Hello,

We make teaching equipment for marine robotics and sell it through dealers to schools and university clubs. We need a small underwater vehicle with thrusters that students program at the poolside and that then runs on its own, with no tether among the swimmers. We expect to sell 100 a year.

It works in pools and now and then in the sea, down to 10 m (IP68), for 30 minutes of ordinary lesson running on a charge. It must go ahead and astern, turn on the spot, hold a depth, and see both ahead and the floor below. Contest tasks need 14 N of push ahead continuously and 28 N in bursts. Students should be able to watch the electronics at work. If power or program fails, it must come up by itself. If it floods, someone will haul it out on a 4 mm line, and not gently.

Ready to dive, it has to fit our carrying case, 400 x 300 x 150 mm inside, and weigh no more than 3 kg. It should run on 11.1 V and charge from our classroom chargers (12.6 V, 1.5 A) without being opened. Contest rules cap the continuous draw at 165 W.

Our dealers do the repairs with hand tools. They must be able to change a propeller in minutes and take out the electronics without undoing the thrusters' wiring.

Parts and bought-in work should stay under 900 euros a vehicle, and we have about 15,000 euros for tooling in all. We assemble, wire and pot in our own workshop, which has a few machine tools. For the rest we use the usual job shops for castings, machining, plastics, composites, sheet metal, printing, rubber, coatings and circuit boards.

Regards

The designer's answer:

**1. What the water and the rules ask**

- Ten metres is 1 bar, which pushes on an 80 mm hull end with 0.1 MPa x 5,027 mm² = 503 N.
- Flooded, the vehicle is about 3.3 kg. A 2 g snatch on the line is 3.3 x 2 x 9.81 = 65 N.
- A vehicle that hovers weighs what it displaces, so 3 kg also caps its volume at 3 litres.
- Computer, cameras and lights take about 6 W. Of 165 W that leaves (165 - 6) / 4 = 40 W for each of four thrusters.

**2. Two thrusters lift, two drive**

A lengthwise pair, 192 mm apart, drives and turns. An upright pair forward dives and levels the roll.

- A single upright thruster over the hull fails on height: 80 mm of tube and 82 mm of duct, pod and guard make 162 mm against 150.
- Six thrusters would add sideways motion, which nobody asked for, and two more motors, controllers and cables to pay for out of the 900 euros.

The lift pair stands 63 mm ahead of the centre of buoyancy. At the centre, its ducts would reach 14 mm into the drive pods. The cost is pitch. Rated lift gives 14 N x 63 mm = 0.88 N m, and the hull rights itself with only about 0.4 N m. The controller therefore holds pitch within 25 degrees, which I estimate leaves 3.5 N down and 1.8 N up at rest.

**3. A clear tube as hull**

Students look in, one camera looks out through the wall, and radio passes at the surface. An aluminium tube stops all three. A flat-sided box 80 mm wide in 4 mm sheet would bend at 0.1 x 80² / (2 x 4²) = 20 MPa, where the tube sees 0.1 x 80 / (2 x 4) = 1 MPa.

I take cast acrylic, 80 outside, 72 bore, 250 long. A 110 mm tube would displace 1.1 litres more, and with the same foam and thrusters the vehicle would weigh about 3.5 kg. At the largest bore that casting gives, 73.3 mm, the tube collapses at 2E/(1-ν²) x (3.35/76.65)³ = 0.58 MPa, nearly six times the load.

Each end is bored to 74.4 mm for two 2.5 mm O-rings, squeezed by 20 per cent. A formed acrylic dome covers the front camera.

**4. Motors that run wet**

A sealed motor needs a shaft seal that drags and wears. I use a brushless motor with an epoxy-dipped stator, coated magnets, a stainless shaft and acetal bushes that water lubricates and cools.

- The propeller needs about 0.055 N m for 7 N and 0.1 N m for 14 N.
- At 600 rpm/V the motor gives 60 / (2π x 600) = 0.016 N m per ampere, so 3.5 A and 6.3 A in the windings. The controllers are set to 6.5 A and the plug's contacts carry 7.5 A.
- At 4,700 rpm the back EMF is 4,700 / 600 = 7.8 V. That leaves 3.3 V of the 11.1 V to drive the current, so no gearing is needed.
- Peak thrust on a bush is 14 N over 30.6 mm², or 0.46 MPa.

The 56 mm propeller has blades alike at both edges, for thrust astern, and runs 1 mm clear of its duct. A child's finger, about 8 mm thick, would reach it through the open outlet, and through the 9.5 mm between motor pod and throat. A bar moulded between the struts therefore divides the intake, and a printed grille, held by two screws, covers the outlet 15 mm from the blades. Neither leaves a gap over 5 mm. The grille takes up a quarter of the outlet and costs thrust, so push and running time have to be tested with the guards on.

**5. Thrusters that hook onto the frame**

Four M4 stainless rods run the length of the hull, in pairs 13.5 mm apart. Each thruster's bracket hooks over the upper rod. A keeper stays on the lower one, and one M3 screw draws the two together.

Peak lift thrust tilts the bracket with 14 N x 51 mm = 0.71 N m. The screw's 200 N, acting 5.7 mm from the rod, holds 1.14 N m. Printed nylon creeps, though, and below 0.71 / 0.0057 = 125 N the bracket tilts; the force that remains has to be measured, and a spring washer added if it's too little. A bracket with closed eyes round both rods would mean stripping the frame to free a thruster.

**6. Lift high, weight low**

Rigid foam lies mostly above the axis, and ten steel plates hang on a rod under the tube. The centre of mass comes about 15 mm below that of buoyancy, and 0.9 N of lift remains, enough to float up with some 90 mL of water inside. Each plate is 0.15 N in water and sea water takes four more, so the vehicle is trimmed without opening the hull.

**7. Electronics that draw out of the bow**

All boards, both cameras and the battery sit on one tray. It plugs into the stern cap through a 25-way D-sub: twelve motor phases and nine other wires. Wiring the tray directly to the cap would tie it to the thrusters. Two uneven guide pins line up the plug before it meets.

The stern cap also carries the charging socket, switch, depth sensor and relief valve. The lift cables arch over the foam and the drive cables loop behind the stern. All four are clipped to the stern plate and enter through potted fittings.

**8. How the pieces are made**

The tooling budget buys one injection mould, and the duct gets it, at 400 a year.

- **Ducts:** moulded ASA, drafted both ways from the throat, with slides for the cable chamber and the drain.
- **Dome ring, hoop, stern plate, hanger, runners:** laser-cut acetal, so all are flat outlines.
- **Brackets, keepers, clamp hoop, propellers, outlet guards, bulkheads, plug carrier:** nylon powder printing, which allows slits and nut pockets without tools.
- **Flange, stern cap, cable fittings, stator carriers, rotor hubs:** turned aluminium, anodised, with sealing and running diameters cut in as few chuckings as possible.
- **Tube:** sawn, then bored at the ends.
- **Floats:** milled PVC foam.
- **Tray and keel weights:** laser-cut metal.
- **Bought:** motors, controllers, computer, cameras, battery, rods, seals and the other port fittings.

**9. Assembly and service**

1. Build the thrusters and pot their leads.
2. Build the bow, the tray and the wired stern.
3. Put the clamp hoop, keel and rods on the tube, then thread keepers, sleeves, floats, hanger and hoop from the front.
4. Push in the stern and hook on the thrusters.
5. Slide in the tray and close the bow with the relief valve out, so that trapped air escapes.

For service, take out the valve and four cap nuts, lever out the flange and draw the tray. A propeller comes off with one lock nut, once its guard's two screws are out.

**10. Check against the brief**

The model doesn't yet have the openings in the floats or the added foam that makes up for them.

| Target | Verdict |
|---|---|
| Case 400 x 300 x 150 | Met: about 340 x 258 x 121 mm, cable loops included |
| 3 kg | Met by estimate, about 2.4 kg; to be weighed |
| 10 m, IP68 | Tube met by calculation; dome, end pieces and seals to be tested |
| Pools and sea | Four more plates trim it for the sea; corrosion to be tested in salt water |
| 14 N ahead, 28 N bursts | Two drives at 7 and 14 N by estimate, before the guards' cost. 14 N: to be tested with the guards on. 28 N: missed by estimate, as the controllers' limit leaves only 6.5 / 6.3 = 1.03, or 3 per cent, and a grille over a quarter of the outlet costs more; propeller, winding and plug contacts have to be matched anew |
| Astern, turning, depth | To be tested |
| 165 W continuous | Met by estimate, to be measured with the guards on: 4 x 2.4 A x 11.1 V + 6 W = 113 W before their cost, and even 3.5 A each would make 161 W; short peaks reach 23 A |
| 30 minutes | To be tested: two drives at 2.4 A, 0.6 A for electronics and about 0.3 A for lift make 5.7 A x 0.5 h = 2.85 Ah of 3.0, before the guards' cost. If they add more than 0.15 / (4.8 x 0.5) = 6 per cent to the drives' current, as is likely, steady rated drive ends before 30 minutes and only a lesson with pauses lasts that long; before release the pack must grow, or the buyer say how much of a lesson runs at rated drive |
| Views ahead and down, no tether | Met; the front hoop may show at the aft edge of the lower picture |
| Electronics in view | Missed, except at the bow: from above, the bow is open and shows the front of the computer, but foam hides the control board and the motor controllers, and the side floats cover more than half of each light strip. Before release the floats must be opened at all three places and the lost foam made up elsewhere, for which the case leaves 150 - 121 = 29 mm of height; lift and trim have to be worked out anew |
| Comes up by itself | Met on paper: 0.9 N of lift, and a microcontroller stops the thrusters if the computer falls silent; to be trimmed and tested in water |
| Hauling out | The 6 mm eye takes the line; stress estimated at half of acetal's yield, to be pull-tested |
| 11.1 V, charging closed | Met: 3S pack, and a stern socket rated 2 A for the charger's 1.5 A; how full a 12.6 V charger leaves the pack behind its blocking diode is to be tested, and a transistor must replace the diode if too much is lost |
| Dealer repairs | Met for the tray; changing a propeller has to be timed, guard included |
| 900 euros, 15,000 for tooling | Not costed; one injection mould, flat plates and a standard plug serve it, but quotes for all parts and the mould are needed first |

Weak spots that stay open:

- Vertical thrust is limited by pitch, and there is no sideways thrust. Holding depth at rest takes 0.9 of the 3.5 N; under way it has to be tested.
- The battery has no reserve at steady rated drive with the guards on, so its size isn't settled.
- Grit will wear the open bushes. A run in silty water must show their life and set when dealers change them.
- A burnt stator's leads are potted into the duct, so the whole thruster is changed for one with its cable and fitting already potted, which means opening the stern and rewiring. The buyer has to be asked whether dealers can do that; if not, the cable needs a plug outside the hull.

design.py (build123d, millimetres) builds the pieces and their assembly, and ends with product, the parts list, where each made piece names the folder of its shop programs. Its other words: bodies: what moves as one, the first standing still; joins: how the copies of a body hold; joints: a tree, each at 0 in the pose drawn; holds_by: the pair that keeps a setting, or hand, or load; cables: drawn only; order: each copy with the way it comes from, and how far; show: about six seconds of the product at work; in_place: wound, tied or threaded where it sits; yearly: how many are made in a year; spec: the ratings, loads, sizes and flows of such a product; drives: what moves each axis; balances: it walks, flies, swims or balances. Part 1 of 3:

FILE: design.py
"""Four-thruster teaching underwater vehicle. x to port, y aft from the dome ring's face, z up."""
from functools import cache
from math import atan, cos, degrees, hypot, pi, radians, sin, sqrt

from build123d import *


# Hull
AXIS_Z = 51
TUBE_OD, TUBE_ID = 80, 72  # cast tube, whose bore runs from 70.7 to 73.3
TUBE_LENGTH = 250
TUBE_SEAT, TUBE_LEAD, TUBE_RAMP = (74.4, 15), (0.7, 2), 5  # each end is bored true for the O-rings, with a lead-in
PLATE_T, HOOP_T = 3, 4
COLLAR_T = 8
SPIGOT_D, SPIGOT_LENGTH, SPIGOT_LEAD = 74.2, 14, 0.8
HULL_CORD, GROOVE_D, GROOVE_W, GROOVE_STARTS = 2.5, 70.4, 3.3, (2, 7.8)  # O-rings 70 x 2.5, squeezed 20 %, in silicone grease
PRY_ANGLE, PRY_D, PRY_ROOT_R, PRY_GAP = 112.5, 16, 37.4, 2  # two slots between each collar and the tube's end
FLANGE_BORE, FLANGE_LEAD = 55, 1
RIM_SCREW_CIRCLE, RIM_SCREWS, STERN_ANGLES = 73, 8, (10, 45, 150, -150, -45, -10)  # the stern's screws are uneven, so that the cap fits its plate one way; two flank the recovery eye
RIM_TAP_DEPTH = 6.4
EDGE = 0.4
TUBE_Y = PLATE_T + COLLAR_T
CAP_Y = TUBE_Y + TUBE_LENGTH
STERN_PLATE_Y = CAP_Y + COLLAR_T

# Dome
DOME_R, DOME_T, DOME_RIM_D, DOME_ROOT_R = 29, 2.7, 68, 0.5
DOME_RIM_T = 2  # faced to this thickness within 0.05
DOME_SINK = 1  # the sphere's centre lies this far behind the rim, which gives the form its draft
DOME_SEAT_D, DOME_WINDOW_D = 68.4, 59
DOME_CORD, DOME_SEAL_D, DOME_GROOVE_W, DOME_GROOVE_DEPTH = 2, 60, 2.8, 1.5  # O-ring 60 x 2

# Stern cap
CAP_BORE, CAP_FLOOR, CAP_PILOT_D = 66, 11, 64
PORT_CIRCLE, PORTS, PORT_THREAD, PORT_PITCH, PORT_HOLE = 42, 7, 8, 1, 8.2  # M8 x 1 bulkhead fittings
PORT_CORD, PORT_SEAT_D, PORT_SEAT_DEPTH = 1.5, 11.9, 1.15  # O-rings 8 x 1.5
PORT_AF, PORT_HEX_H, PORT_SHANK, PORT_NUT_H = 14, 6, 14, 4
POCKET_AF, POCKET_R, POCKET_DEPTH = 14.5, 1.5, 2  # a pocket holds each hexagon while its nut is tightened
NOSE_D, NOSE_H, CUP_D, CUP_DEPTH, CORE_BORE, JACKET_LIFT = 11, 12, 7.5, 9, 4, 1.5
VENT_SHANK, VENT_RELIEF_D, VENT_RELIEF = 12, 8.7, 2.8
VENT_HEX_H, VENT_H = 10, 14  # the valve's hexagon stands clear of its neighbours
SOCKET_H, SWITCH_NECK_D, KNOB_D, KNOB_H, KNOB_BLADE = 16, 9, 16, 14, 5  # the knob begins where the tallest fitting ends
LEG_CIRCLE, LEG_GAPS, LEG_TAP_DEPTH = 55, (0.5, 2.5, -0.5, -2.5), 6.6  # legs stand between the ports
PORT_Z = CAP_FLOOR - POCKET_DEPTH

# Frame
ROD_D, ROD_HOLE, CLOSE_HOLE, ROD_X, ROD_Z, TOP_ROD_Z = 4, 4.3, 4, 45, 6.75, 50
EAR_R, LUG_R, EAR_BLEND_R, BLEND_R, KEEL_BLEND_R = 5, 4.5, 3, 5, 2
HOOP_ID, HOOP_OD = 80.8, 87.5
FOOT_X, FOOT_TIP, FOOT_ROOT, FOOT_ROOT_Z = 14.5, 3, 5.5, 34
FRONT_HOOP_Y = 64
SLEEVE_D, SLEEVE_WALL = 6.5, 1
WASHER_T, THIN_NUT_H, CAP_NUT_GRIP = 0.8, 2, 4.2
BRACKET_WEB, BRACKET_T = 6, 3  # the upstand, and what is left of it under a sunk screw head
BRACKET_INNER_X, BRACKET_LOW, BRACKET_HIGH, BRACKET_R, BRACKET_LEAD = 40.6, -12, 14.5, 1.5, 0.6
BRACKET_HOLE, BRACKET_COUNTERBORE = 3.4, 6.4
HOOK_DROP, DRIVE_BRACKET_LENGTH = 2, 42  # a bracket hooks over the upper rod from outboard
KEEPER_LOW, KEEPER_GAP, KEEPER_PLAY = -14, 1, 0.3  # the keeper lies between the rods and round the lower one; its gaps stay open when it grips
TONGUE_W, TONGUE_GAP = 12, 2  # the keeper's lower jaw reaches under the bracket
KEEPER_SCREW, KEEPER_SCREW_LENGTH, KEEPER_NUT_Z, NUT_SLOT = 3.3, 30, 9, (5.7, 4.3, 6.6)  # M3, at this distance from the block
EYE_Z, EYE_D, EYE_TAB, EYE_TAB_Z, EYE_SLOPE, EYE_R = 44, 6, (32, 17), 34, 60, 6  # for a recovery line
CLAMP_HOOP_T, CLAMP_HOOP_ID = 8, 80.1
PINCH_ANGLE, PINCH_R, PINCH_EAR, PINCH_SLIT, PINCH_NUT_DEPTH = 35, 48, 6, 2.5, 2
CLIP_HEIGHTS, CLIP_D, CLIP_THROAT, CLIP_WALL, CLIP_LIP = (0, 14), 4.8, 3.8, 3, 2  # they grip the drive's and the lift's cable

# Keel. Ten weights leave 0.9 N of lift and the hull level while it holds its depth; each is 0.15 N in water,
# sea water takes four more, and sliding the stack 10 aft raises the bow 2 degrees. The centre of mass lies 15 under that of buoyancy.
KEEL_Z, KEEL_WEIGHTS, KEEL_Y = -45.5, 10, 150
KEEL_WEIGHT_T, KEEL_WEIGHT_W, KEEL_WEIGHT_SEAT_R, KEEL_WEIGHT_R, KEEL_WEIGHT_FOOT_R = 3, 60, 41.2, 2, 6
KEEL_PAD_T, KEEL_PAD_Y, KEEL_PAD_LENGTH, KEEL_PAD_ANGLE = 1.5, 130, 75, 96  # the weights sink 0.3 into it

# Thrusters: z runs along the shaft toward the propeller's nut, x toward the hull
THRUSTER_X, LIFT_Y, DRIVE_Y = 96, 79, 210
OUTLET_Z, OUTLET_R, OUTLET_BORE_R, INLET_Z, LIP_R = 31, 30.5, 29.2, -16, 0.9
THROAT_Z, THROAT_R, WAIST_R, FLARE = -10, 28.8, 33, 0.3
WALL, DRAFT = 2.5, 0.02
POD_R, POD_CENTRE_Z, POD_BACK_Z, POD_NOSE_Z, POD_EYE_D, POD_BOSS_D = 20.5, -28.5, -26, -47, 15, 5.2
SKIRT_TOP_Z, SKIRT_TOP_R = -14, 19.3  # the pod runs on into the nozzle, round the motor
STRUTS, STRUT_SECTION, STRUT_PATH = 3, (7.4, 6), ((26.5, THROAT_Z), (POD_R - 0.5, POD_CENTRE_Z), (10, -37.5))  # webbed to the pod below its widest line
STRUT_GROOVE = (5, 2.2)  # cores the strut's inner side and takes the phase leads
BLOCK_X, BLOCK_DEPTH, BLOCK_W, BLOCK_HIGH, BLOCK_R, BLOCK_BLEND_R = 42, 15, 22, 27, 1.5, 1.5
BLOCK_SCREW_Y, BLOCK_SCREW_Z, BLOCK_BOSS = 7, (0, 22), 6
CABLE_D, CABLE_X, CABLE_HOLE, CABLE_END_Z = 5, 37.5, 5.2, 4
LEAD_D, LEAD_PITCH, LEAD_R, LEAD_SLOT, LEAD_SLOT_Z = 1.3, 1.5, 4, (8, 6.4), -3.4  # three phase leads of 0.34 mm2
LEAD_STRUT, LEAD_WALL_R, LEAD_Z, LEAD_COVER, LEDGE_T = 60, 27.8, -4.7, 0.7, 1.8  # they run over a ledge in the throat to the strut at this angle
DRAIN_D = 4.4  # also the way in for the collar's key
FINE_PILOT, BOSS_HOLE_DEPTH = 1.8, 8  # for thread-forming screws 2.2

# Motor
FLANGE_D, FLANGE_Z, FLANGE_T, FLANGE_SEAT_D = 35, -29.5, 2.5, 35.4
MOTOR_SCREW_CIRCLE, MOTOR_SCREW_HOLE = 29, 2.4
CARRIER_LOW_Z, CARRIER_LOW_D, CARRIER_STEP_D, CARRIER_TUBE_D, CARRIER_TOP_Z = -38, 11, 11, 8.96, -5.5
BUSH_SEAT, BUSH_D, BUSH_LENGTH, BUSH_FLANGE_D, BUSH_FLANGE_T = 7, 7.08, 6, 8.6, 1  # the stator's bore passes over the flange
BUSH_BORE = 5.1  # closes to 4.99 when pressed in
STATOR_D, STATOR_BORE, STATOR_Z, STATOR_STACK, STATOR_COIL, STATOR_TEETH = 23, 9, -21, 12, 2, 9
CAN_D, CAN_BORE, CAN_Z, MAGNET_BORE, MAGNETS = 29, 26.5, -22, 23.8, 12
SHAFT_D, SHAFT_RUN_D, SHAFT_LOW_Z, SHAFT_TOP_Z, SHAFT_PITCH = 5, 4.93, -45.5, 27, 0.8
HUB_BORE, SHAFT_SEAT_D, SHAFT_SEAT_Z = 5.5, 5.47, 5.7  # the hub's seat is thicker than the M5 thread, which its bore so passes freely
CENTRE_R, CENTRE_DEPTH = 0.7, 1.2  # 60 degree centre holes
SHOULDER_D, SHOULDER_T, END_PLAY, SHAFT_FLAT, SHAFT_FLAT_LENGTH, SHAFT_THREAD_Z = 8, 1.4, 0.1, 0.65, 4, 17
HUB_T, HUB_SPIGOT_D, HUB_SPIGOT_H, HUB_RECESS_D = 2.5, 26.45, 3, 23
HUB_BOSS_D, HUB_FLATS, HUB_FLAT_Z, HUB_TOP_Z, HUB_VENTS, HUB_VENT_D, HUB_VENT_CIRCLE = 12, 10, 0.5, 6, 6, 2.5, 18
COLLAR_D, COLLAR_H, SET_SCREW_D, SET_SCREW_LENGTH, HUB_SCREW_Z = 12, 5, 3, 4, 3
SHOULDER_Z = CARRIER_TOP_Z + BUSH_FLANGE_T + END_PLAY
HUB_Z = SHOULDER_Z + SHOULDER_T
COLLAR_Z = CARRIER_LOW_Z - BUSH_FLANGE_T - END_PLAY - COLLAR_H
SET_SCREW_Z = COLLAR_Z + COLLAR_H / 2
FLAT_X = SHAFT_RUN_D / 2 - SHAFT_FLAT
LEAD_FLOOR_Z = FLANGE_Z + FLANGE_T + LEAD_PITCH / 2
LEAD_DESCENT = ((27.2, THROAT_Z - 0.4), (26.1, -17), (23.5, -23.8))  # the leads in the strut's groove

# Propeller: 56 across, 45 pitch; about 7 N for 0.055 N m at 3,400 rpm, and 14 N for 0.1 N m at 4,700 rpm
BLADES, PROP_R, PROP_PITCH, BLADE_Z = 3, 28, 45, 11
BLADE_SECTIONS = ((4, 11, 2.4), (11, 15, 2), (18, 20, 1.6), (24, 20, 1.3), (28.5, 13, 1.1))  # radius, chord, thickness
PROP_LOW_Z, PROP_TOP_Z, PROP_HUB_D, PROP_TOP_D, PROP_PLAY = 1, 19, 16.5, 11, 0.3
PROP_PHASE = 40

# Guards: no gap is wider than 5, so that a child's finger stays off the blades. They cost some of the thrust given above
GUARD_T, GUARD_GAP, GUARD_BAR, GUARD_SPOKE, GUARD_RINGS = 4, 5, 1.2, 1.6, 3
GUARD_SCREW_R, GUARD_EAR_R, GUARD_BOSS_LENGTH = 32.4, 3, 40
INTAKE_BAR = ((24.4, -21), (25.9, -21), (26.2, -16), (24.6, -16))  # its section, halfway between pod and lip

# Floats, of rigid closed-cell PVC buoyancy foam, 80 kg/m3 within 10 %, which bears 1 MPa: sections in x and height over the hull's axis
SEAT_R, FOAM_R = 40.3, 4
FRONT_FLOAT_HALF, FRONT_FLOAT_LOW, FRONT_FLOAT_SHOULDER, FRONT_FLOAT_CROWN, FRONT_FLOAT_CORNER, FRONT_FLOAT_R = 33.5, 31.5, 59.5, 69.5, 15, 6
ARCH_Y, ARCH_T, ARCH_HALF, ARCH_SHOULDER, ARCH_CROWN = 129, 25, 52, 54.5, 68
MAIN_CROWN, MAIN_SHOULDER, MAIN_TIP, MAIN_WAIST, MAIN_WAIST_R = 67.5, (75, 44), (80, 33), (60, 14), 12
MAIN_LENGTH, MAIN_FLATS, MAIN_SWEEPS, MAIN_RELIEF_Z = 75, (12, 45), (5, 13), 17  # aft and forward end sweep in from a flat middle: its half width, and how far
FLOAT_LOW = -14
CHEEK_Y, CHEEK_LENGTH, CHEEK_X, CHEEK_TOP, CHEEK_SLIT = 30, 32, (32, 63), 26, 4.5
SIDE_Y, SIDE_X, SIDE_TOP = 93, (35, 67), 28
FLOAT_HOLE, FLOAT_GRIP_HOLE = 6.7, 6.3

# Tray and what it carries: heights are over the hull's axis
TRAY_T, TRAY_HALF, TRAY_Y, TRAY_NOTCH = 2, 33, 32, (20, 14)
BULKHEAD_OD, BULKHEAD_ID, BULKHEAD_T, BULKHEAD_LEAD, LEG_D, LEG_LENGTH = 70, 60, 4, 1, 7, 16
SHELF_X, SHELF_LENGTH, SHELF_T, SHELF_SCREW = 23, 14, 9, (27, 9)
NOSE_LUG_D, NOSE_LUG_T, NOSE_LUG_LENGTH, NOSE_LUG_LEAD = 54.4, 4, 9, 2.5  # centre the tray in the bow flange
TRAY_PAD_T = 4
RUNNER_X, RUNNER_TAB, RUNNER_TAB_Z, RUNNER_PLAY = 19.4, 8, -18, 0.3
RUNNER_WINDOWS, RUNNER_WINDOW, RUNNER_WINDOW_Y, RUNNER_BAR = 3, (42, 14), 149, 8
DSUB_Z, DSUB_FLANGE, DSUB_SCREWS, DSUB_BODY, DSUB_NOSE, DSUB_GAP = 6, (53, 12.5, 0.9), 47, (41.3, 10.7, 6), (38.3, 7.9, 6), 6.2  # D-sub 25, IEC 60807-3
DSUB_PITCH, DSUB_ROWS, DSUB_BOSS = 2.77, 2.84, (6.5, 5)
DSUB_WINDOW, DSUB_BUSH_BORE = (43, 13, 2), 2.4  # plug and socket each float 0.4 on their bushes, clear of the window
CARRIER_D, GUIDE_HEIGHTS, GUIDE_D, GUIDE_HOLE, GUIDE_LENGTH, GUIDE_TIP_D, GUIDE_STOP_D = 64, (18, -24), 6.6, 7, 16, 2, 10  # uneven, so that the tray goes in one way
GUIDE_SLOT, GUIDE_LEAD = 8, 0.7  # the lower pin runs in a slot, which takes up the scatter of the pins' distance
TAPPING_PILOT, TAPPING_HOLE, STANDOFF_HOLE, BOARD_HOLE, TRAY_SCREW_HOLE = 2.3, 3.2, 4.2, 2.7, 2.9
CAMERA_Y, CAMERA_HOLES, CAMERA_BOARD, CAMERA_DROP, PCB_T = 6, (27, 19), (32, 31), 2.5, 1.6
CAMERA_POST_D, LENS_D, LENS_LENGTH, LENS_HOLE = 6.5, 16, 18, 18
DOWN_CAMERA_Y, DOWN_CAMERA_BOARD, DOWN_CAMERA_HOLES, DOWN_CAMERA_LEAD, DOWN_LEAD_HOLE = 51, (32, 32), (28, 28), (-5, 7), 9
PLUG_SIZE, PLUG_Z = (24, 5.5, 3), -15
RIBBON_W, RIBBON_NARROW, RIBBON_T, RIBBON_LOW_Z, RIBBON_R, RIBBON_GRIP, RIBBON_SLOT = 16, 11.5, 0.3, -25, 3, 3, 0.27
COMPUTER_Y, COMPUTER_SIZE, COMPUTER_HOLES = 76, (30, 65), (23, 58)  # Raspberry Pi Zero 2 W
CSI_SOCKET, USB_Y, USB_PLUG, HEADER_PITCH, HEADER_ROWS, HEADER_PLUG_ROWS, HEADER_PLUG_H = (17, 4, 1.4), -8.9, (8, 11, 6), 2.54, 20, 5, 14.8
IMU_Y, IMU_SIZE, IMU_HOLES = 84, (20, 24), 17
BOARD_Y, BOARD_SIZE, BOARD_HOLES = 152, (58, 78), (51, 71)
LOW_POST, POST, HIGH_POST = 5, 8, 12
SPACER_D, SPACER_PILOT, SPACER_HOLE = 5.1, (3.5, 1.4), 3.7  # soldered under the board's aft corners, so that no head stands in the power plugs' way
ESC_Y, ESC_SIZE, ESC_X = 204, (13, 22, 6), (-8, 8, -26, 26)
CLAMP_SIZE, CLAMP_X = (16, 10), 17
BATTERY_Y, BATTERY_SIZE, PAD_T, PAD_GAP = 133, (34, 106, 24), 3, 2
CRADLE_WALL, CRADLE_DEPTH, CRADLE_PLAY, CRADLE_TAB, CRADLE_SCREW_X = 1.5, 12, 0.4, 8, 11
CRADLE_WINDOW = (22, 12, 1)  # passes the pack's XT60 plug, 15.5 x 8.1
CRADLE_SPAN = BATTERY_SIZE[1] + 1.5
PROBE_SIZE, PROBE_Z = (12, 4, 6.5), -34.4  # one at the foot of each bulkhead: water runs to the lower end of the hull
WEIGHT_Y, WEIGHT_Z, WEIGHT_SIZE, WEIGHT_SCREWS, WEIGHT_TAP_DEPTH = 55, -21, (2 * RUNNER_X, 45, 12), 32, 9  # low in the bow, round the lower camera's lens: it balances the stern cap
LIGHT_Y, LIGHT_ANGLE, LIGHT_R, LIGHT_LEDS, LED_PITCH, LIGHT_W = 96, 33, 32, 4, 8.3, 10
SOCKETS = {  # on the control board, from its middle
    "battery": (0, 22.6), "power 1": (-15.1, 15), "power 2": (15.1, 15), "power 3": (-24.1, 15), "power 4": (24.1, 15),
    "signal 1": (-24.5, -1.1), "signal 2": (24.5, -1.1), "signal 3": (-24.5, 6), "signal 4": (24.5, 6),
    "stern": (24.5, -12.5), "aft leak": (-24.5, -8.2), "bow leak": (-16, -5.5), "depth": (-24.5, -17.3),
    "light 1": (-24.5, -27.3), "light 2": (24.5, -27.3), "computer": (8, -34.5), "attitude": (-11, -34.5)}
FUSE_POINT, FUSE_PEG_D = (0, 16.3), 2.4
LIGHT_FOOT, LIGHT_SCREW_X, LIGHT_SCREWS = (20, 31), 25.5, 20

LIFT_BRACKET_Y = FRONT_HOOP_Y + HOOP_T
HANGER_Y = LIFT_BRACKET_Y + BLOCK_W
DRIVE_BRACKET_Y = DRIVE_Y + THROAT_Z
REAR_HOOP_Y = DRIVE_BRACKET_Y + DRIVE_BRACKET_LENGTH
FRAME_END_Y = REAR_HOOP_Y + CLAMP_HOOP_T
BRACKET_DEPTH, BRACKET_ROD = THRUSTER_X - BLOCK_X - BRACKET_INNER_X, THRUSTER_X - BLOCK_X - ROD_X
TONGUE_TOP = -ROD_Z - KEEPER_GAP / 2
KEEL_END_Y = KEEL_Y + KEEL_WEIGHTS * KEEL_WEIGHT_T
CARRIER_Y = CAP_Y - LEG_LENGTH - BULKHEAD_T
GUIDE_STOP = DSUB_GAP + 2 * DSUB_FLANGE[2]
TRAY_END_Y = round(CARRIER_Y - GUIDE_STOP - BULKHEAD_T)
RUNNER_LOW_Z = -round(sqrt((BULKHEAD_OD / 2) ** 2 - (RUNNER_X + PLATE_T) ** 2), 1)
MAIN_Y = ARCH_Y + ARCH_T
MAIN_RELIEF = MAIN_Y + MAIN_LENGTH - DRIVE_BRACKET_Y
RIBBON_END = PLUG_Z - PLUG_SIZE[1] / 2 + RIBBON_GRIP
BATTERY_LOW_Z = -TRAY_T - PAD_GAP - BATTERY_SIZE[2]
PROBE_YS = (TRAY_Y + PROBE_SIZE[1] / 2, TRAY_END_Y - PROBE_SIZE[1] / 2)
FRONT_SLEEVE = FRONT_HOOP_Y - PLATE_T - THIN_NUT_H
MIDDLE_SLEEVE = DRIVE_BRACKET_Y - HANGER_Y - PLATE_T
TOP_SLEEVE = REAR_HOOP_Y - LIFT_BRACKET_Y
SIDE_ROD = round(STERN_PLATE_Y + PLATE_T + 2 * (WASHER_T + CAP_NUT_GRIP))
TOP_ROD = round(FRAME_END_Y - FRONT_HOOP_Y + 2 * (WASHER_T + CAP_NUT_GRIP))
KEEL_ROD = STERN_PLATE_Y + PLATE_T - HANGER_Y
BOTTOM = (Align.CENTER, Align.CENTER, Align.MIN)
TOP = (Align.CENTER, Align.CENTER, Align.MAX)


def grid(dx, dy, y=0):
    return [(sx * dx / 2, y + sy * dy / 2) for sy in (-1, 1) for sx in (-1, 1)]


def clock(circle, turns):
    """A point on a circle, measured from the top."""
    return (circle / 2 * sin(2 * pi * turns), circle / 2 * cos(2 * pi * turns))


ROD_POINTS = grid(2 * ROD_X, 2 * ROD_Z)
RIM_POINTS = [clock(RIM_SCREW_CIRCLE, k / RIM_SCREWS) for k in range(RIM_SCREWS)]
STERN_POINTS = [clock(RIM_SCREW_CIRCLE, angle / 360) for angle in STERN_ANGLES]
PRY_POINTS = [clock(2 * PRY_ROOT_R + PRY_D, side * PRY_ANGLE / 360) for side in (-1, 1)]
LEG_POINTS = [clock(LEG_CIRCLE, k / PORTS) for k in LEG_GAPS]
VENT_POINT = clock(PORT_CIRCLE, 0)
RING_PORTS = (2, -2, 1, -1, 3, -3)  # the cables of thrusters 1 to 4, the depth sensor, the charging socket
NUT_PORTS = [*[clock(PORT_CIRCLE, k / PORTS) for k in RING_PORTS], (0, 0)]  # and the switch
PORT_PLACES = [Location((*point, PORT_Z), -360 * k / PORTS) for point, k in zip(NUT_PORTS, (*RING_PORTS, 0))]
*CABLE_POINTS, SENSOR_POINT, SOCKET_POINT, SWITCH_POINT = NUT_PORTS
GUIDE_POINTS = [(0, z) for z in GUIDE_HEIGHTS]
DSUB_POINTS = [(side * DSUB_SCREWS / 2, DSUB_Z) for side in (-1, 1)]
CORE_POINTS = [clock(1.25 * LEAD_PITCH, k / 3) for k in range(3)]
MOTOR_SCREW_POINTS = [clock(MOTOR_SCREW_CIRCLE, k / STRUTS) for k in range(STRUTS)]
HUB_VENT_POINTS = [clock(HUB_VENT_CIRCLE, k / HUB_VENTS) for k in range(HUB_VENTS)]
BLOCK_POINTS = [(side * BLOCK_SCREW_Y, z) for z in BLOCK_SCREW_Z for side in (-1, 1)]
GUARD_POINTS = [(0, side * GUARD_SCREW_R) for side in (-1, 1)]
SHELF_POINTS = [(side * SHELF_SCREW[0], y) for y in (TRAY_Y + SHELF_SCREW[1], TRAY_END_Y - SHELF_SCREW[1]) for side in (-1, 1)]
COMPUTER_POINTS = grid(*COMPUTER_HOLES, COMPUTER_Y)
BOARD_POINTS, SPACER_POINTS = grid(*BOARD_HOLES, BOARD_Y)[:2], grid(*BOARD_HOLES, BOARD_Y)[2:]
IMU_POINTS = [(0, IMU_Y + side * IMU_HOLES / 2) for side in (-1, 1)]
CLAMP_POINTS = [(side * CLAMP_X, ESC_Y) for side in (-1, 1)]
DOWN_CAMERA_POINTS = grid(*DOWN_CAMERA_HOLES, DOWN_CAMERA_Y)
CRADLE_POINTS = grid(2 * CRADLE_SCREW_X, CRADLE_SPAN + 2 * CRADLE_WALL + CRADLE_TAB, BATTERY_Y)
WEIGHT_POINTS = [(WEIGHT_Y + side * WEIGHT_SCREWS / 2, WEIGHT_Z) for side in (-1, 1)]
LIGHT_POINTS = grid(2 * LIGHT_SCREW_X, LIGHT_SCREWS, LIGHT_Y)


def turned(*points):
    """The half section of a round piece, from (radius, z) corners."""
    with BuildSketch(Plane.XZ) as section:
        Polygon(*points, align=None)
    return section.sketch


def corners_near(sketch, points):
    return [sketch.vertices().sort_by_distance((x, y, 0))[0] for x, y in points]


# ---------------------------------------------------------------- hull

def tube_mouth():
    """Lead-in, seat and ramp into the raw bore, from the tube's end."""
    (seat, length), (across, along) = TUBE_SEAT, TUBE_LEAD
    return [(seat / 2 + across, 0), (seat / 2, along), (seat / 2, length), (TUBE_ID / 2, length + TUBE_RAMP)]


def make_hull_tube():
    far = [(r, TUBE_LENGTH - z) for r, z in tube_mouth()]
    with BuildPart() as tube:
        revolve(turned((TUBE_OD / 2, 0), (TUBE_OD / 2, TUBE_LENGTH), *far, *tube_mouth()[::-1]), Axis.Z)
    return tube.part


def dome_section(wall, rim_r):
    """The dome's inner face, or the face that lies a wall outside it, from the pole to the rim."""
    radius, root, root_z = DOME_R - DOME_T + wall, DOME_ROOT_R + DOME_T - wall, DOME_T + DOME_ROOT_R
    root_x = sqrt((DOME_R + DOME_ROOT_R) ** 2 - (root_z + DOME_SINK) ** 2)
    share = radius / (DOME_R + DOME_ROOT_R)
    meet = (root_x * share, (root_z + DOME_SINK) * share - DOME_SINK)
    with BuildSketch(Plane.XZ) as section:
        with BuildLine():
            RadiusArc((0, radius - DOME_SINK), meet, radius)
            RadiusArc(meet, (root_x, wall), -root)
            Polyline((root_x, wall), (rim_r, wall), (rim_r, -DOME_T), (0, -DOME_T), (0, radius - DOME_SINK))
        make_face()
    return section.sketch


def make_dome():
    with BuildPart() as dome:
        revolve(dome_section(DOME_T, DOME_RIM_D / 2), Axis.Z)
        revolve(dome_section(0, DOME_RIM_D), Axis.Z, mode=Mode.SUBTRACT)
        with BuildSketch(Plane.XZ):  # the faced rim
            with Locations((DOME_R, DOME_RIM_T)):
                RectangleRounded(DOME_R, DOME_R, DOME_ROOT_R, align=Align.MIN)
        revolve(axis=Axis.Z, mode=Mode.SUBTRACT)
    return dome.part


def plug_outline():
    """Collar and grooved spigot, shared by bow flange and stern cap; z = 0 is the shoulder that the tube meets."""
    spigot, root, collar = SPIGOT_D / 2, GROOVE_D / 2, TUBE_OD / 2
    points = [(collar - EDGE, COLLAR_T), (collar, COLLAR_T - EDGE), (collar, 0), (spigot, 0)]
    for start in GROOVE_STARTS:
        points += [(spigot, -start), (root, -start), (root, -start - GROOVE_W), (spigot, -start - GROOVE_W)]
    return points + [(spigot, SPIGOT_LEAD - SPIGOT_LENGTH), (spigot - SPIGOT_LEAD, -SPIGOT_LENGTH)]


def make_bow_flange():
    bore, seat, seat_z = FLANGE_BORE / 2, DOME_SEAT_D / 2, COLLAR_T - DOME_RIM_T
    groove = (DOME_SEAL_D + DOME_CORD) / 2
    with BuildPart() as flange:
        revolve(turned(*plug_outline(), (bore + FLANGE_LEAD, -SPIGOT_LENGTH), (bore, FLANGE_LEAD - SPIGOT_LENGTH), (bore, seat_z), (seat, seat_z), (seat, COLLAR_T)), Axis.Z)
        with Locations(*PRY_POINTS):
            Cylinder(PRY_D / 2, PRY_GAP, align=BOTTOM, mode=Mode.SUBTRACT)
        with BuildSketch(Plane.XY.offset(seat_z)):
            Circle(groove + DOME_GROOVE_W / 2)
            Circle(groove - DOME_GROOVE_W / 2, mode=Mode.SUBTRACT)
        extrude(amount=-DOME_GROOVE_DEPTH, mode=Mode.SUBTRACT)
        with Locations(*[(x, y, COLLAR_T) for x, y in RIM_POINTS]):
            Hole(2.5 / 2, RIM_TAP_DEPTH)  # M2.5
    return flange.part


def port_pocket():
    with BuildSketch() as pocket:
        RegularPolygon(POCKET_AF / 2, 6, major_radius=False)
        fillet(pocket.vertices(), POCKET_R)
    return pocket.sketch


def make_stern_cap():
    bore, pilot = CAP_BORE / 2, CAP_PILOT_D / 2
    with BuildPart() as cap:
        revolve(turned(*plug_outline(), (bore, -SPIGOT_LENGTH), (bore, 0), (0, 0), (0, CAP_FLOOR), (pilot - EDGE, CAP_FLOOR), (pilot, CAP_FLOOR - EDGE), (pilot, COLLAR_T)), Axis.Z)
        with Locations(*PRY_POINTS):
            Cylinder(PRY_D / 2, PRY_GAP, align=BOTTOM, mode=Mode.SUBTRACT)
        with BuildSketch(*PORT_PLACES):
            add(port_pocket())
        extrude(amount=POCKET_DEPTH, mode=Mode.SUBTRACT)
        with Locations(*PORT_PLACES):
            CounterBoreHole(PORT_HOLE / 2, PORT_SEAT_D / 2, PORT_SEAT_DEPTH, PORT_Z)
        with Locations((*VENT_POINT, CAP_FLOOR)):
            CounterBoreHole(PORT_THREAD / 2, PORT_SEAT_D / 2, PORT_SEAT_DEPTH, CAP_FLOOR)  # M8 x 1
            Hole(VENT_RELIEF_D / 2, VENT_RELIEF)
        with Locations(*[(x, y, COLLAR_T) for x, y in STERN_POINTS]):
            Hole(2.5 / 2, RIM_TAP_DEPTH)  # M2.5
        with Locations(*LEG_POINTS):
            Cylinder(3 / 2, LEG_TAP_DEPTH, align=BOTTOM, mode=Mode.SUBTRACT)  # M3
    return cap.part


def port_fitting(shank, head=PORT_HEX_H):
    """Hexagon head on an M8 x 1 shank, as all fittings of the stern cap have."""
    with BuildPart() as fitting:
        with BuildSketch():
            RegularPolygon(PORT_AF / 2, 6, major_radius=False)
        extrude(amount=head)
        Cylinder(PORT_THREAD / 2, shank, align=TOP)
        chamfer(fitting.edges().sort_by(Axis.Z)[0], PORT_PITCH * 0.7)
    return fitting.part


def make_penetrator():
    with BuildPart() as penetrator:
        add(port_fitting(PORT_SHANK))
        Cylinder(NOSE_D / 2, NOSE_H, align=BOTTOM)
        with Locations((0, 0, NOSE_H)):
            CounterBoreHole(CORE_BORE / 2, CUP_D / 2, CUP_DEPTH)
    return penetrator.part


# ---------------------------------------------------------------- frame

def frame_outline(outer, bore, feet, lugs=(), side_hole=ROD_HOLE):
    """A ring with an ear for two rods on each side, and a lug for one at each of the given heights."""
    with BuildSketch() as plate:
        Circle(outer / 2)
        RectangleRounded(2 * (ROD_X + EAR_R), 2 * (ROD_Z + EAR_R), EAR_R)
        if feet:
            with Locations((-FOOT_X, -FOOT_ROOT_Z), (FOOT_X, -FOOT_ROOT_Z)):
                Polygon((-FOOT_ROOT / 2, 0), (-FOOT_TIP / 2, FOOT_ROOT_Z - AXIS_Z), (FOOT_TIP / 2, FOOT_ROOT_Z - AXIS_Z), (FOOT_ROOT / 2, 0), align=None)
        for z in lugs:
            with Locations((0, z / 2)):
                SlotCenterToCenter(abs(z), 2 * LUG_R, rotation=90)
        corners = [(v.X, v.Y) for v in plate.vertices() if abs(hypot(v.X, v.Y) - outer / 2) < 0.01 and abs(v.Y) > 1]
        for x, y in corners:
            fillet(corners_near(plate, [(x, y)]), EAR_BLEND_R if abs(x) > abs(y) else KEEL_BLEND_R if y < 0 and abs(x) < FOOT_X / 2 else BLEND_R)
        Circle(bore / 2, mode=Mode.SUBTRACT)
        with Locations(*ROD_POINTS):
            Circle(side_hole / 2, mode=Mode.SUBTRACT)
        for z in lugs:
            with Locations((0, z)):
                Circle(ROD_HOLE / 2, mode=Mode.SUBTRACT)
    return plate.sketch


def make_dome_ring():
    with BuildPart() as ring:
        extrude(frame_outline(TUBE_OD, DOME_WINDOW_D, feet=True), PLATE_T)
        with Locations(*RIM_POINTS):
            Hole(BOARD_HOLE / 2)
    return ring.part


def make_stern_plate():
    """The keel rod ends in its lug. The eye for a recovery line is a low, wide tab with a screw on each side of its root. Two clips on each side hold the thrusters' cables."""
    clip_x, margin = THRUSTER_X - CABLE_X, CABLE_D / 2 + CLIP_WALL
    with BuildSketch() as tab:
        with Locations((0, EYE_TAB_Z)):
            Trapezoid(*EYE_TAB, EYE_SLOPE, align=(Align.CENTER, Align.MIN))
        fillet(tab.vertices().group_by(Axis.Y)[-1], EYE_R)
        with Locations((0, EYE_Z)):
            Circle(EYE_D / 2, mode=Mode.SUBTRACT)
    with BuildPart() as plate:
        with BuildSketch() as outline:
            add(frame_outline(TUBE_OD, CAP_PILOT_D + 0.4, feet=False, lugs=(KEEL_Z,)))
            add(tab.sketch)
            fillet(corners_near(outline, [(side * EYE_TAB[0] / 2, TUBE_OD / 2) for side in (-1, 1)]), BLEND_R)
            with Locations((0, sum(CLIP_HEIGHTS) / 2)):
                RectangleRounded(2 * (clip_x + CABLE_D / 2 + CLIP_LIP), CLIP_HEIGHTS[1] - CLIP_HEIGHTS[0] + 2 * margin, CLIP_LIP)
            Circle(CAP_PILOT_D / 2 + 0.2, mode=Mode.SUBTRACT)
            with Locations(*ROD_POINTS):
                Circle(ROD_HOLE / 2, mode=Mode.SUBTRACT)
            for side in (-1, 1):
                with Locations(*[(side * clip_x, z) for z in CLIP_HEIGHTS]):
                    Circle(CLIP_D / 2, mode=Mode.SUBTRACT)
                    with Locations((side * CABLE_D, 0)):
                        Rectangle(2 * CABLE_D, CLIP_THROAT, mode=Mode.SUBTRACT)
        extrude(amount=PLATE_T)
        with Locations(*STERN_POINTS):
            Hole(BOARD_HOLE / 2)
    return plate.part


def make_hoop():
    """The side rods fit its drilled holes closely, as they carry the lift thrusters just behind it."""
    with BuildPart() as hoop:
        extrude(frame_outline(HOOP_OD, HOOP_ID, feet=True, lugs=(TOP_ROD_Z,), side_hole=CLOSE_HOLE), HOOP_T)
    return hoop.part


def make_keel_hanger():
    """The lower half of a hoop, on the side rods behind the lift thrusters: the keel rod's front end lies flush in its lug."""
    with BuildPart() as hanger:
        with BuildSketch() as outline:
            add(frame_outline(HOOP_OD, HOOP_ID, feet=False, lugs=(KEEL_Z,)))
            with Locations((0, ROD_Z + EAR_R)):
                Rectangle(2 * HOOP_OD, HOOP_OD, align=(Align.CENTER, Align.MIN), mode=Mode.SUBTRACT)
            fillet(corners_near(outline, [(side * HOOP_ID / 2, HOOP_ID / 4) for side in (-1, 1)]), 1)
        extrude(amount=PLATE_T)
    return hanger.part


def pinch_plane():
    """The slit of the clamp hoop, at its screw: x outward, z toward the screw's head."""
    out = Vector(*clock(2, PINCH_ANGLE / 360))
    return Plane(out * PINCH_R + Vector(0, 0, CLAMP_HOOP_T / 2), out, (out.Y, -out.X, 0))


def make_clamp_hoop():
    """Closes the frame aft, carries the keel rod and grips the tube, which so stays on the stern cap when the bow is drawn."""
    half, ear = PINCH_SLIT / 2 + PINCH_EAR, PINCH_R - HOOP_OD / 2 + 0.5
    with BuildPart() as hoop:
        extrude(frame_outline(HOOP_OD, CLAMP_HOOP_ID, feet=True, lugs=(TOP_ROD_Z, KEEL_Z)), CLAMP_HOOP_T)
        with Locations(pinch_plane() * Pos(ear, 0, 0)):
            Box(PINCH_R + ear - CLAMP_HOOP_ID / 2 - 1, CLAMP_HOOP_T, 2 * half, align=(Align.MAX, Align.CENTER, Align.CENTER))
        with Locations((0, 0, CLAMP_HOOP_T)):  # lead-in for the tube
            Cone(CLAMP_HOOP_ID / 2 - 1, CLAMP_HOOP_ID / 2 + 1, 2, align=TOP, mode=Mode.SUBTRACT)
        with Locations(pinch_plane()):
            Box(PINCH_R, 2 * CLAMP_HOOP_T, PINCH_SLIT, mode=Mode.SUBTRACT)
            Cylinder(BRACKET_HOLE / 2, 2 * half, mode=Mode.SUBTRACT)
        with BuildSketch(pinch_plane().offset(-half)):  # holds the nut
            RegularPolygon(5.8 / 2, 6, major_radius=False)
        extrude(amount=PINCH_NUT_DEPTH, mode=Mode.SUBTRACT)
    return hoop.part


def make_keel_weight():
    """Threaded on the keel rod; its hollow edge beds on the rubber pad, which keeps it level and off the tube."""
    low = KEEL_Z - LUG_R
    with BuildPart() as weight:
        with BuildSketch() as outline:
            with Locations((0, low)):
                Rectangle(KEEL_WEIGHT_W, -low, align=(Align.CENTER, Align.MIN))
            Circle(KEEL_WEIGHT_SEAT_R, mode=Mode.SUBTRACT)
            fillet(outline.vertices().group_by(Axis.Y)[-1], KEEL_WEIGHT_R)
            fillet(outline.vertices().group_by(Axis.Y)[0], KEEL_WEIGHT_FOOT_R)
            with Locations((0, KEEL_Z)):
                Circle(ROD_HOLE / 2, mode=Mode.SUBTRACT)
        extrude(amount=KEEL_WEIGHT_T)
    return weight.part


def make_keel_pad():
    """Self-adhesive rubber under the tube: it spreads the load when the vehicle is set down on its weights."""
    inner, outer = TUBE_OD / 2, TUBE_OD / 2 + KEEL_PAD_T
    with BuildPart() as pad:
        section = turned((inner, 0), (outer, 0), (outer, KEEL_PAD_LENGTH), (inner, KEEL_PAD_LENGTH))
        revolve(section.rotate(Axis.Z, -90 - KEEL_PAD_ANGLE / 2), Axis.Z, KEEL_PAD_ANGLE)
    return pad.part


def ring(outer, bore, length):
    with BuildPart() as piece:
        with BuildSketch():
            Circle(outer / 2)
            Circle(bore / 2, mode=Mode.SUBTRACT)
        extrude(amount=length)
    return piece.part


def make_front_sleeve():
    return ring(SLEEVE_D, SLEEVE_D - 2 * SLEEVE_WALL, FRONT_SLEEVE)


def make_middle_sleeve():
    return ring(SLEEVE_D, SLEEVE_D - 2 * SLEEVE_WALL, MIDDLE_SLEEVE)


def make_top_sleeve():
    return ring(SLEEVE_D, SLEEVE_D - 2 * SLEEVE_WALL, TOP_SLEEVE)


def bracket(length, top, sunk, proud=()):
    """Seen from the hull: x along the rods, y up, z = 0 on the thruster's block. Its hook is the upper jaw of a clamp:
    one screw draws the keeper's tongue toward it, and so squeezes both rods in their seats with about 200 N."""
    jaw = ROD_Z + KEEPER_GAP / 2
    with BuildPart() as piece:
        with BuildSketch(Plane.YZ) as section:
            with Locations((BRACKET_LOW, 0)):
                Rectangle(top - BRACKET_LOW, BRACKET_WEB, align=Align.MIN)
            with Locations((jaw, 0)):
                Rectangle(BRACKET_HIGH - jaw, BRACKET_DEPTH, align=Align.MIN)
            fillet(corners_near(section, [(BRACKET_HIGH, BRACKET_DEPTH)]), BRACKET_R)
            chamfer(corners_near(section, [(jaw, BRACKET_DEPTH), (BRACKET_LOW, BRACKET_WEB)]), BRACKET_LEAD)
            with Locations((ROD_Z, BRACKET_ROD)):
                Circle(ROD_D / 2, mode=Mode.SUBTRACT)
        extrude(amount=length / 2 - KEEPER_PLAY, both=True)
        with Locations((0, TONGUE_TOP + TONGUE_GAP, 0)):
            Box(TONGUE_W + KEEPER_PLAY, BRACKET_DEPTH, BRACKET_DEPTH, align=(Align.CENTER, Align.MAX, Align.MIN), mode=Mode.SUBTRACT)
        with Locations((0, KEEPER_NUT_Z, 0)):  # holds the nut
            Box(*NUT_SLOT, align=(Align.CENTER, Align.MIN, Align.MIN), mode=Mode.SUBTRACT)
        with Locations(keeper_seat()):
            Cylinder(BRACKET_HOLE / 2, KEEPER_SCREW_LENGTH + 1, align=TOP, mode=Mode.SUBTRACT)
        with Locations(*sunk, *proud):
            Hole(BRACKET_HOLE / 2)
        with Locations(*[(x, y, BRACKET_T) for x, y in sunk]):
            Cylinder(BRACKET_COUNTERBORE / 2, BRACKET_DEPTH, align=BOTTOM, mode=Mode.SUBTRACT)
    return piece.part


def make_lift_bracket():
    with BuildPart() as piece:
        add(bracket(BLOCK_W, BLOCK_HIGH, BLOCK_POINTS[:2], BLOCK_POINTS[2:]))
        with BuildSketch(Plane.XY.offset(BRACKET_T)):  # the lower screws' recesses run out to the sides
            with Locations((BLOCK_SCREW_Y, BLOCK_SCREW_Z[0])):
                Rectangle(BLOCK_W, BRACKET_COUNTERBORE, align=(Align.MIN, Align.CENTER))
            mirror(about=Plane.YZ)
        extrude(amount=BRACKET_WEB, mode=Mode.SUBTRACT)
    return piece.part


def make_drive_bracket():
    return bracket(DRIVE_BRACKET_LENGTH, BRACKET_HIGH, [(z - THROAT_Z - DRIVE_BRACKET_LENGTH / 2, y) for y, z in BLOCK_POINTS])


def keeper_seat():
    """Under the keeper's tongue, where the screw's head bears; z points down."""
    return Plane.XZ.offset(-KEEPER_LOW).location * Pos(0, KEEPER_SCREW)


def keeper(length):
    """Lies as its bracket does, and stays in the frame as a spacer: a slit eye round the lower rod, a seat under the upper one and a tongue for the screw."""
    with BuildPart() as piece:
        with BuildSketch(Plane.YZ) as section:
            with Locations((KEEPER_LOW, BRACKET_WEB)):
                Rectangle(ROD_Z - KEEPER_GAP / 2 - KEEPER_LOW, BRACKET_DEPTH - BRACKET_WEB, align=Align.MIN)
            fillet(corners_near(section, [(KEEPER_LOW, BRACKET_DEPTH)]), BRACKET_R)
            with Locations((-ROD_Z, BRACKET_ROD), (ROD_Z, BRACKET_ROD)):
                Circle(ROD_D / 2, mode=Mode.SUBTRACT)
            with Locations((-ROD_Z, BRACKET_ROD)):
                Rectangle(KEEPER_GAP, BRACKET_DEPTH, align=(Align.CENTER, Align.MAX), mode=Mode.SUBTRACT)
        extrude(amount=length / 2, both=True)
        with BuildSketch(Plane.XZ.offset(-KEEPER_LOW)) as tongue:
            with Locations((0, BRACKET_WEB)):
                Rectangle(TONGUE_W, BRACKET_WEB - KEEPER_PLAY, align=(Align.CENTER, Align.MAX))
            chamfer(tongue.vertices().group_by(Axis.Y)[0], 2 * BRACKET_LEAD)
        extrude(amount=KEEPER_LOW - TONGUE_TOP)
        with Locations(keeper_seat()):
            Hole(BRACKET_HOLE / 2)
    return piece.part


def make_lift_keeper():
    return keeper(BLOCK_W)


def make_drive_keeper():
    return keeper(DRIVE_BRACKET_LENGTH)


# ---------------------------------------------------------------- thruster

def nozzle_section(solid=False):
    """Half section of the nozzle, drafted both ways from the throat; solid, it is all that lies within its outer face."""
    lip_z, lip_x = INLET_Z + LIP_R, WAIST_R - DRAFT * (THROAT_Z - INLET_Z)
    with BuildSketch(Plane.XZ) as section:
        with BuildLine():
            ThreePointArc((OUTLET_R, OUTLET_Z), ((OUTLET_R + WAIST_R) / 2 - FLARE, (OUTLET_Z + THROAT_Z) / 2), (WAIST_R, THROAT_Z))
            if solid:
                Polyline((WAIST_R, THROAT_Z), (0, THROAT_Z), (0, OUTLET_Z), (OUTLET_R, OUTLET_Z))
            else:
                Line((WAIST_R, THROAT_Z), (lip_x, lip_z))
                ThreePointArc((lip_x, lip_z), (lip_x - LIP_R, INLET_Z + 0.1), (lip_x - 2 * LIP_R, lip_z))
                TangentArc((THROAT_R, THROAT_Z), (lip_x - 2 * LIP_R, lip_z), tangent=(0.1, -1))
                Polyline((THROAT_R, THROAT_Z), (OUTLET_BORE_R, OUTLET_Z), (OUTLET_R, OUTLET_Z))
        make_face()
    return section.sketch


def water_way():
    """What lies over the struts: the bore, and the bowl from the throat down past the pod's widest line."""
    with BuildPart() as room:
        with BuildSketch(Plane.XZ):
            with BuildLine():
                ThreePointArc(*STRUT_PATH)
                Polyline(STRUT_PATH[-1], (0, STRUT_PATH[-1][1]), (0, OUTLET_Z), (OUTLET_BORE_R, OUTLET_Z), (THROAT_R, THROAT_Z), STRUT_PATH[0])
            make_face()
        revolve(axis=Axis.Z)
    return room.part


def strut_bar(wide, deep):
    """A round-backed bar with drafted flanks, which stands on the struts' path."""
    back = 0.42 * wide
    with BuildPart() as bar:
        with BuildLine(Plane.XZ) as path:
            ThreePointArc(*STRUT_PATH)
        arc = path.line.edge()
        hinge = Axis(arc.arc_center, (0, 1, 0))
        with BuildSketch(Plane(arc @ 0, (0, 1, 0), arc % 0)) as section:
            with BuildLine():
                flanks = Polyline((-back, deep - 0.85 * back), (-wide / 2, -1), (wide / 2, -1), (back, deep - 0.85 * back))
                TangentArc(flanks @ 1, flanks @ 0, tangent=flanks % 1)
            make_face()
        revolve(section.sketch.rotate(hinge, -10), hinge, degrees(arc.length / arc.radius) + 10)
        split(bisect_by=Plane.XY.offset(THROAT_Z), keep=Keep.BOTTOM)
    return bar.part


def strut_groove():
    with BuildPart() as groove:
        add(strut_bar(*STRUT_GROOVE))
        with Locations((0, 0, THROAT_Z + 1)):
            Cone(POD_R + 0.6, POD_R + 0.1, THROAT_Z - POD_NOSE_Z, align=TOP, rotation=(0, 0, 90), mode=Mode.SUBTRACT)
    return groove.part


def pod_hollow():
    """The room under the motor's flange, between three bosses for its screws."""
    with BuildPart() as room:
        with Locations((0, 0, POD_CENTRE_Z)):
            Sphere(FLANGE_SEAT_D / 2 - 0.2, rotation=(0, 0, 90))
        split(bisect_by=Plane.XY.offset(FLANGE_Z), keep=Keep.BOTTOM)
        with Locations(*[(x, y, FLANGE_Z) for x, y in MOTOR_SCREW_POINTS]):
            Cone(POD_BOSS_D / 2 + 0.3, POD_BOSS_D / 2, FLANGE_Z - POD_NOSE_Z, align=TOP, mode=Mode.SUBTRACT)
        with Locations(*[(x, y, FLANGE_Z) for x, y in MOTOR_SCREW_POINTS]):
            Cone(FINE_PILOT / 2 - 0.06, FINE_PILOT / 2 + 0.02, BOSS_HOLE_DEPTH, align=TOP)
        with Locations((0, 0, FLANGE_Z)):
            Cone(FLANGE_SEAT_D / 2, FLANGE_SEAT_D / 2 + 0.2, SKIRT_TOP_Z - FLANGE_Z + 1, align=BOTTOM)
    return room.part


def block_pocket():
    """The block's chamber, open toward the bracket: the cable is spliced and potted here, between four bosses."""
    with BuildPart() as pocket:
        with BuildSketch(Plane.YZ.offset(BLOCK_X)):
            with Locations((0, THROAT_Z + WALL)):
                RectangleRounded(BLOCK_W - 2 * WALL, BLOCK_HIGH - THROAT_Z - 2 * WALL, 0.8, align=(Align.CENTER, Align.MIN))
            for y, z in BLOCK_POINTS:
                with Locations((y + (BLOCK_BOSS if y > 0 else -BLOCK_BOSS) / 2, z)):
                    RectangleRounded(2 * BLOCK_BOSS, BLOCK_BOSS, 2, mode=Mode.SUBTRACT)
        extrude(amount=-BLOCK_DEPTH, taper=0.7)
        revolve(nozzle_section(solid=True), Axis.Z, mode=Mode.SUBTRACT)
    return pocket.part


def block_openings():
    """Pilot holes for the bracket's screws, and the slot through which the motor's leads leave the chamber."""
    with BuildPart() as holes:
        with BuildSketch(Plane.YZ.offset(BLOCK_X)):
            with Locations(*BLOCK_POINTS):
                Circle(TAPPING_PILOT / 2)
        extrude(amount=-BOSS_HOLE_DEPTH)
        with BuildSketch(Plane.YZ.offset(WAIST_R + 1)):
            with Locations((0, LEAD_SLOT_Z)):
                RectangleRounded(*LEAD_SLOT, 1, rotation=90)
        extrude(amount=THROAT_R - WAIST_R - 2, taper=1)
    return holes.part


def cable_hole():
    with BuildPart() as hole:
        with Locations((CABLE_X, 0, BLOCK_HIGH)):
            Cylinder(CABLE_HOLE / 2, WALL + 0.5, align=TOP)
    return hole.part


def drain_hole():
    with BuildPart() as hole:
        with BuildSketch(Plane.YZ.offset(POD_EYE_D / 2 + 1)):
            with Locations((0, SET_SCREW_Z)):
                Circle(DRAIN_D / 2)
        extrude(amount=POD_R / 2, taper=-1)
    return hole.part


def lead_notch():
    """Lets the phase leads through the pod's skirt, from their strut's groove onto the motor's flange."""
    with BuildPart() as notch:
        with BuildSketch(Plane.XY.offset(FLANGE_Z + FLANGE_T)):
            with PolarLocations(POD_R - 1, 1, LEAD_STRUT):
                Rectangle(STRUT_GROOVE[0], STRUT_GROOVE[0] - 0.4)
        extrude(amount=SKIRT_TOP_Z - FLANGE_Z - FLANGE_T + 0.5, taper=-1)
    return notch.part


def intake_bar():
    """Three arcs from strut to strut, which leave the struts' grooves free."""
    low, high = INTAKE_BAR[0][1], INTAKE_BAR[2][1]
    with BuildPart() as bar:
        revolve(turned(*INTAKE_BAR), Axis.Z)
        with BuildSketch(Plane.XY.offset(low - 1)):
            with PolarLocations(INTAKE_BAR[0][0] + 1, STRUTS, 180):
                Rectangle(2 * STRUT_GROOVE[0], STRUT_GROOVE[0])
        extrude(amount=high - low + 2, mode=Mode.SUBTRACT)
    return bar.part


@cache
def make_duct():
    """Nozzle, three grooved struts, intake bar, motor pod and mounting block in one moulding."""
    nose_x = sqrt(POD_R ** 2 - (POD_NOSE_Z - POD_CENTRE_Z) ** 2)
    with BuildPart() as strut:
        add(strut_bar(*STRUT_SECTION))
        add(water_way(), rotation=(0, 0, 90), mode=Mode.SUBTRACT)
        add(strut_groove(), mode=Mode.SUBTRACT)
    with BuildPart() as block:
        with BuildSketch(Plane.YZ.offset(BLOCK_X)) as face:
            with Locations((0, THROAT_Z)):
                Trapezoid(BLOCK_W, BLOCK_HIGH - THROAT_Z, 89.4, align=(Align.CENTER, Align.MIN))
            fillet(face.vertices().group_by(Axis.Y)[-1], BLOCK_R)
        extrude(amount=-BLOCK_DEPTH)
        revolve(nozzle_section(solid=True), Axis.Z, mode=Mode.SUBTRACT)
    with BuildPart() as ledge:  # shields the phase leads from the intake on their way to the strut
        section = turned((STRUT_PATH[0][0] + 0.2, THROAT_Z), (STRUT_PATH[0][0] + 0.4, THROAT_Z - LEDGE_T), (THROAT_R + 1, THROAT_Z - LEDGE_T), (THROAT_R + 1, THROAT_Z))
        revolve(section.rotate(Axis.Z, -10), Axis.Z, LEAD_STRUT + 4)
    with BuildPart() as duct:
        revolve(nozzle_section(), Axis.Z)
        add(block.part)
        fillet(duct.edges().filter_by(GeomType.BSPLINE), BLOCK_BLEND_R)  # where the block meets the nozzle
        with BuildSketch(Plane.XZ):
            with BuildLine():
                RadiusArc((POD_R, POD_CENTRE_Z), (nose_x, POD_NOSE_Z), POD_R)
                Polyline((nose_x, POD_NOSE_Z), (POD_EYE_D / 2, POD_NOSE_Z), (POD_EYE_D / 2, SKIRT_TOP_Z), (SKIRT_TOP_R, SKIRT_TOP_Z), (POD_R - 1, POD_BACK_Z))
                TangentArc((POD_R, POD_CENTRE_Z), (POD_R - 1, POD_BACK_Z), tangent=(-0.03, 1))
            make_face()
        revolve(axis=Axis.Z)
        with PolarLocations(0, STRUTS, 180):
            add(strut.part)
        add(ledge.part)
        add(intake_bar())
        with Locations(*[(x, y, OUTLET_Z) for x, y in GUARD_POINTS]):  # bosses for the outlet guard's screws
            Cone(POD_BOSS_D / 2 + 0.4, POD_BOSS_D / 2, GUARD_BOSS_LENGTH, align=TOP, rotation=(0, 0, 90))
            Cone(FINE_PILOT / 2 - 0.06, FINE_PILOT / 2 + 0.02, BOSS_HOLE_DEPTH, align=TOP, mode=Mode.SUBTRACT)
        for room in (pod_hollow(), block_pocket(), block_openings(), cable_hole(), drain_hole(), lead_notch()):
            add(room, mode=Mode.SUBTRACT)
    return duct.part


def carrier_outline():
    low, step, tube, top = CARRIER_LOW_D / 2, CARRIER_STEP_D / 2, CARRIER_TUBE_D / 2, FLANGE_Z + FLANGE_T
    return [(tube - EDGE, CARRIER_TOP_Z), (tube, CARRIER_TOP_Z - EDGE), (tube, STATOR_Z), (step, STATOR_Z), (step, top), (FLANGE_D / 2, top),
            (FLANGE_D / 2, FLANGE_Z + EDGE), (FLANGE_D / 2 - EDGE, FLANGE_Z), (low, FLANGE_Z), (low, CARRIER_LOW_Z + EDGE), (low - EDGE, CARRIER_LOW_Z)]


def make_stator_carrier():
    with BuildPart() as carrier:
        revolve(turned(*carrier_outline(), (BUSH_SEAT / 2, CARRIER_LOW_Z), (BUSH_SEAT / 2, CARRIER_TOP_Z)), Axis.Z)
        with Locations(*MOTOR_SCREW_POINTS):
            Hole(MOTOR_SCREW_HOLE / 2)
    return carrier.part


def bush_outline():
    return [(BUSH_D / 2 - 0.3, -BUSH_LENGTH), (BUSH_D / 2, 0.6 - BUSH_LENGTH), (BUSH_D / 2, 0), (BUSH_FLANGE_D / 2, 0), (BUSH_FLANGE_D / 2, BUSH_FLANGE_T)]


def make_bush():  # runs in water; shoulder and collar keep its flange on the carrier
    with BuildPart() as bush:
        revolve(turned(*bush_outline(), (BUSH_BORE / 2, BUSH_FLANGE_T), (BUSH_BORE / 2, -BUSH_LENGTH)), Axis.Z)
    return bush.part


def shaft_outline():
    crest, seat, run = SHAFT_D / 2, SHAFT_SEAT_D / 2, SHAFT_RUN_D / 2
    return [(crest - 0.6, SHAFT_TOP_Z), (crest, SHAFT_TOP_Z - 0.6), (crest, SHAFT_SEAT_Z), (seat, SHAFT_SEAT_Z - EDGE), (seat, HUB_Z), (SHOULDER_D / 2, HUB_Z),
            (SHOULDER_D / 2, SHOULDER_Z), (run, SHOULDER_Z), (run, SHAFT_LOW_Z + EDGE), (run - EDGE, SHAFT_LOW_Z)]


def make_shaft():
    with BuildPart() as shaft:
        revolve(turned((0, SHAFT_TOP_Z - CENTRE_DEPTH), (CENTRE_R, SHAFT_TOP_Z), *shaft_outline(), (CENTRE_R, SHAFT_LOW_Z), (0, SHAFT_LOW_Z + CENTRE_DEPTH)), Axis.Z)
        with Locations((FLAT_X, 0, SET_SCREW_Z), (FLAT_X, 0, HUB_SCREW_Z)):
            Box(SHAFT_D, SHAFT_D, SHAFT_FLAT_LENGTH, align=(Align.MIN, Align.CENTER, Align.CENTER), mode=Mode.SUBTRACT)
    return shaft.part


def hub_outline():
    boss, disc, spigot, low = HUB_BOSS_D / 2, CAN_D / 2, HUB_SPIGOT_D / 2, HUB_Z - HUB_SPIGOT_H
    return [(boss - EDGE, HUB_TOP_Z), (boss, HUB_TOP_Z - EDGE), (boss, HUB_Z + HUB_T), (disc - 1, HUB_Z + HUB_T), (disc, HUB_Z + HUB_T - 1), (disc, HUB_Z),
            (spigot, HUB_Z), (spigot, low + EDGE), (spigot - EDGE, low)]


def make_rotor_hub():
    with BuildPart() as hub:
        revolve(turned(*hub_outline(), (HUB_RECESS_D / 2, HUB_Z - HUB_SPIGOT_H), (HUB_RECESS_D / 2, HUB_Z), (HUB_BORE / 2 + EDGE, HUB_Z), (HUB_BORE / 2, HUB_Z + EDGE), (HUB_BORE / 2, HUB_TOP_Z)), Axis.Z)
        with BuildSketch(Plane.XY.offset(HUB_FLAT_Z)):
            Rectangle(CAN_D, CAN_D)
            Rectangle(CAN_D, HUB_FLATS, mode=Mode.SUBTRACT)
        extrude(amount=HUB_TOP_Z, mode=Mode.SUBTRACT)
        with BuildSketch(Plane.YZ):
            with Locations((0, HUB_SCREW_Z)):
                Circle(SET_SCREW_D / 2)  # M3; the propeller covers the screw
        extrude(amount=HUB_BOSS_D, mode=Mode.SUBTRACT)
        with Locations(*HUB_VENT_POINTS):
            Hole(HUB_VENT_D / 2)
    return hub.part


def make_collar():
    with BuildPart() as collar:
        Cylinder(COLLAR_D / 2, COLLAR_H, align=BOTTOM)
        chamfer(collar.edges().filter_by(GeomType.CIRCLE), EDGE)
        Hole(SHAFT_D / 2)
        with BuildSketch(Plane.YZ):
            with Locations((0, COLLAR_H / 2)):
                Circle(SET_SCREW_D / 2)  # M3
        extrude(amount=COLLAR_D, mode=Mode.SUBTRACT)
    return collar.part
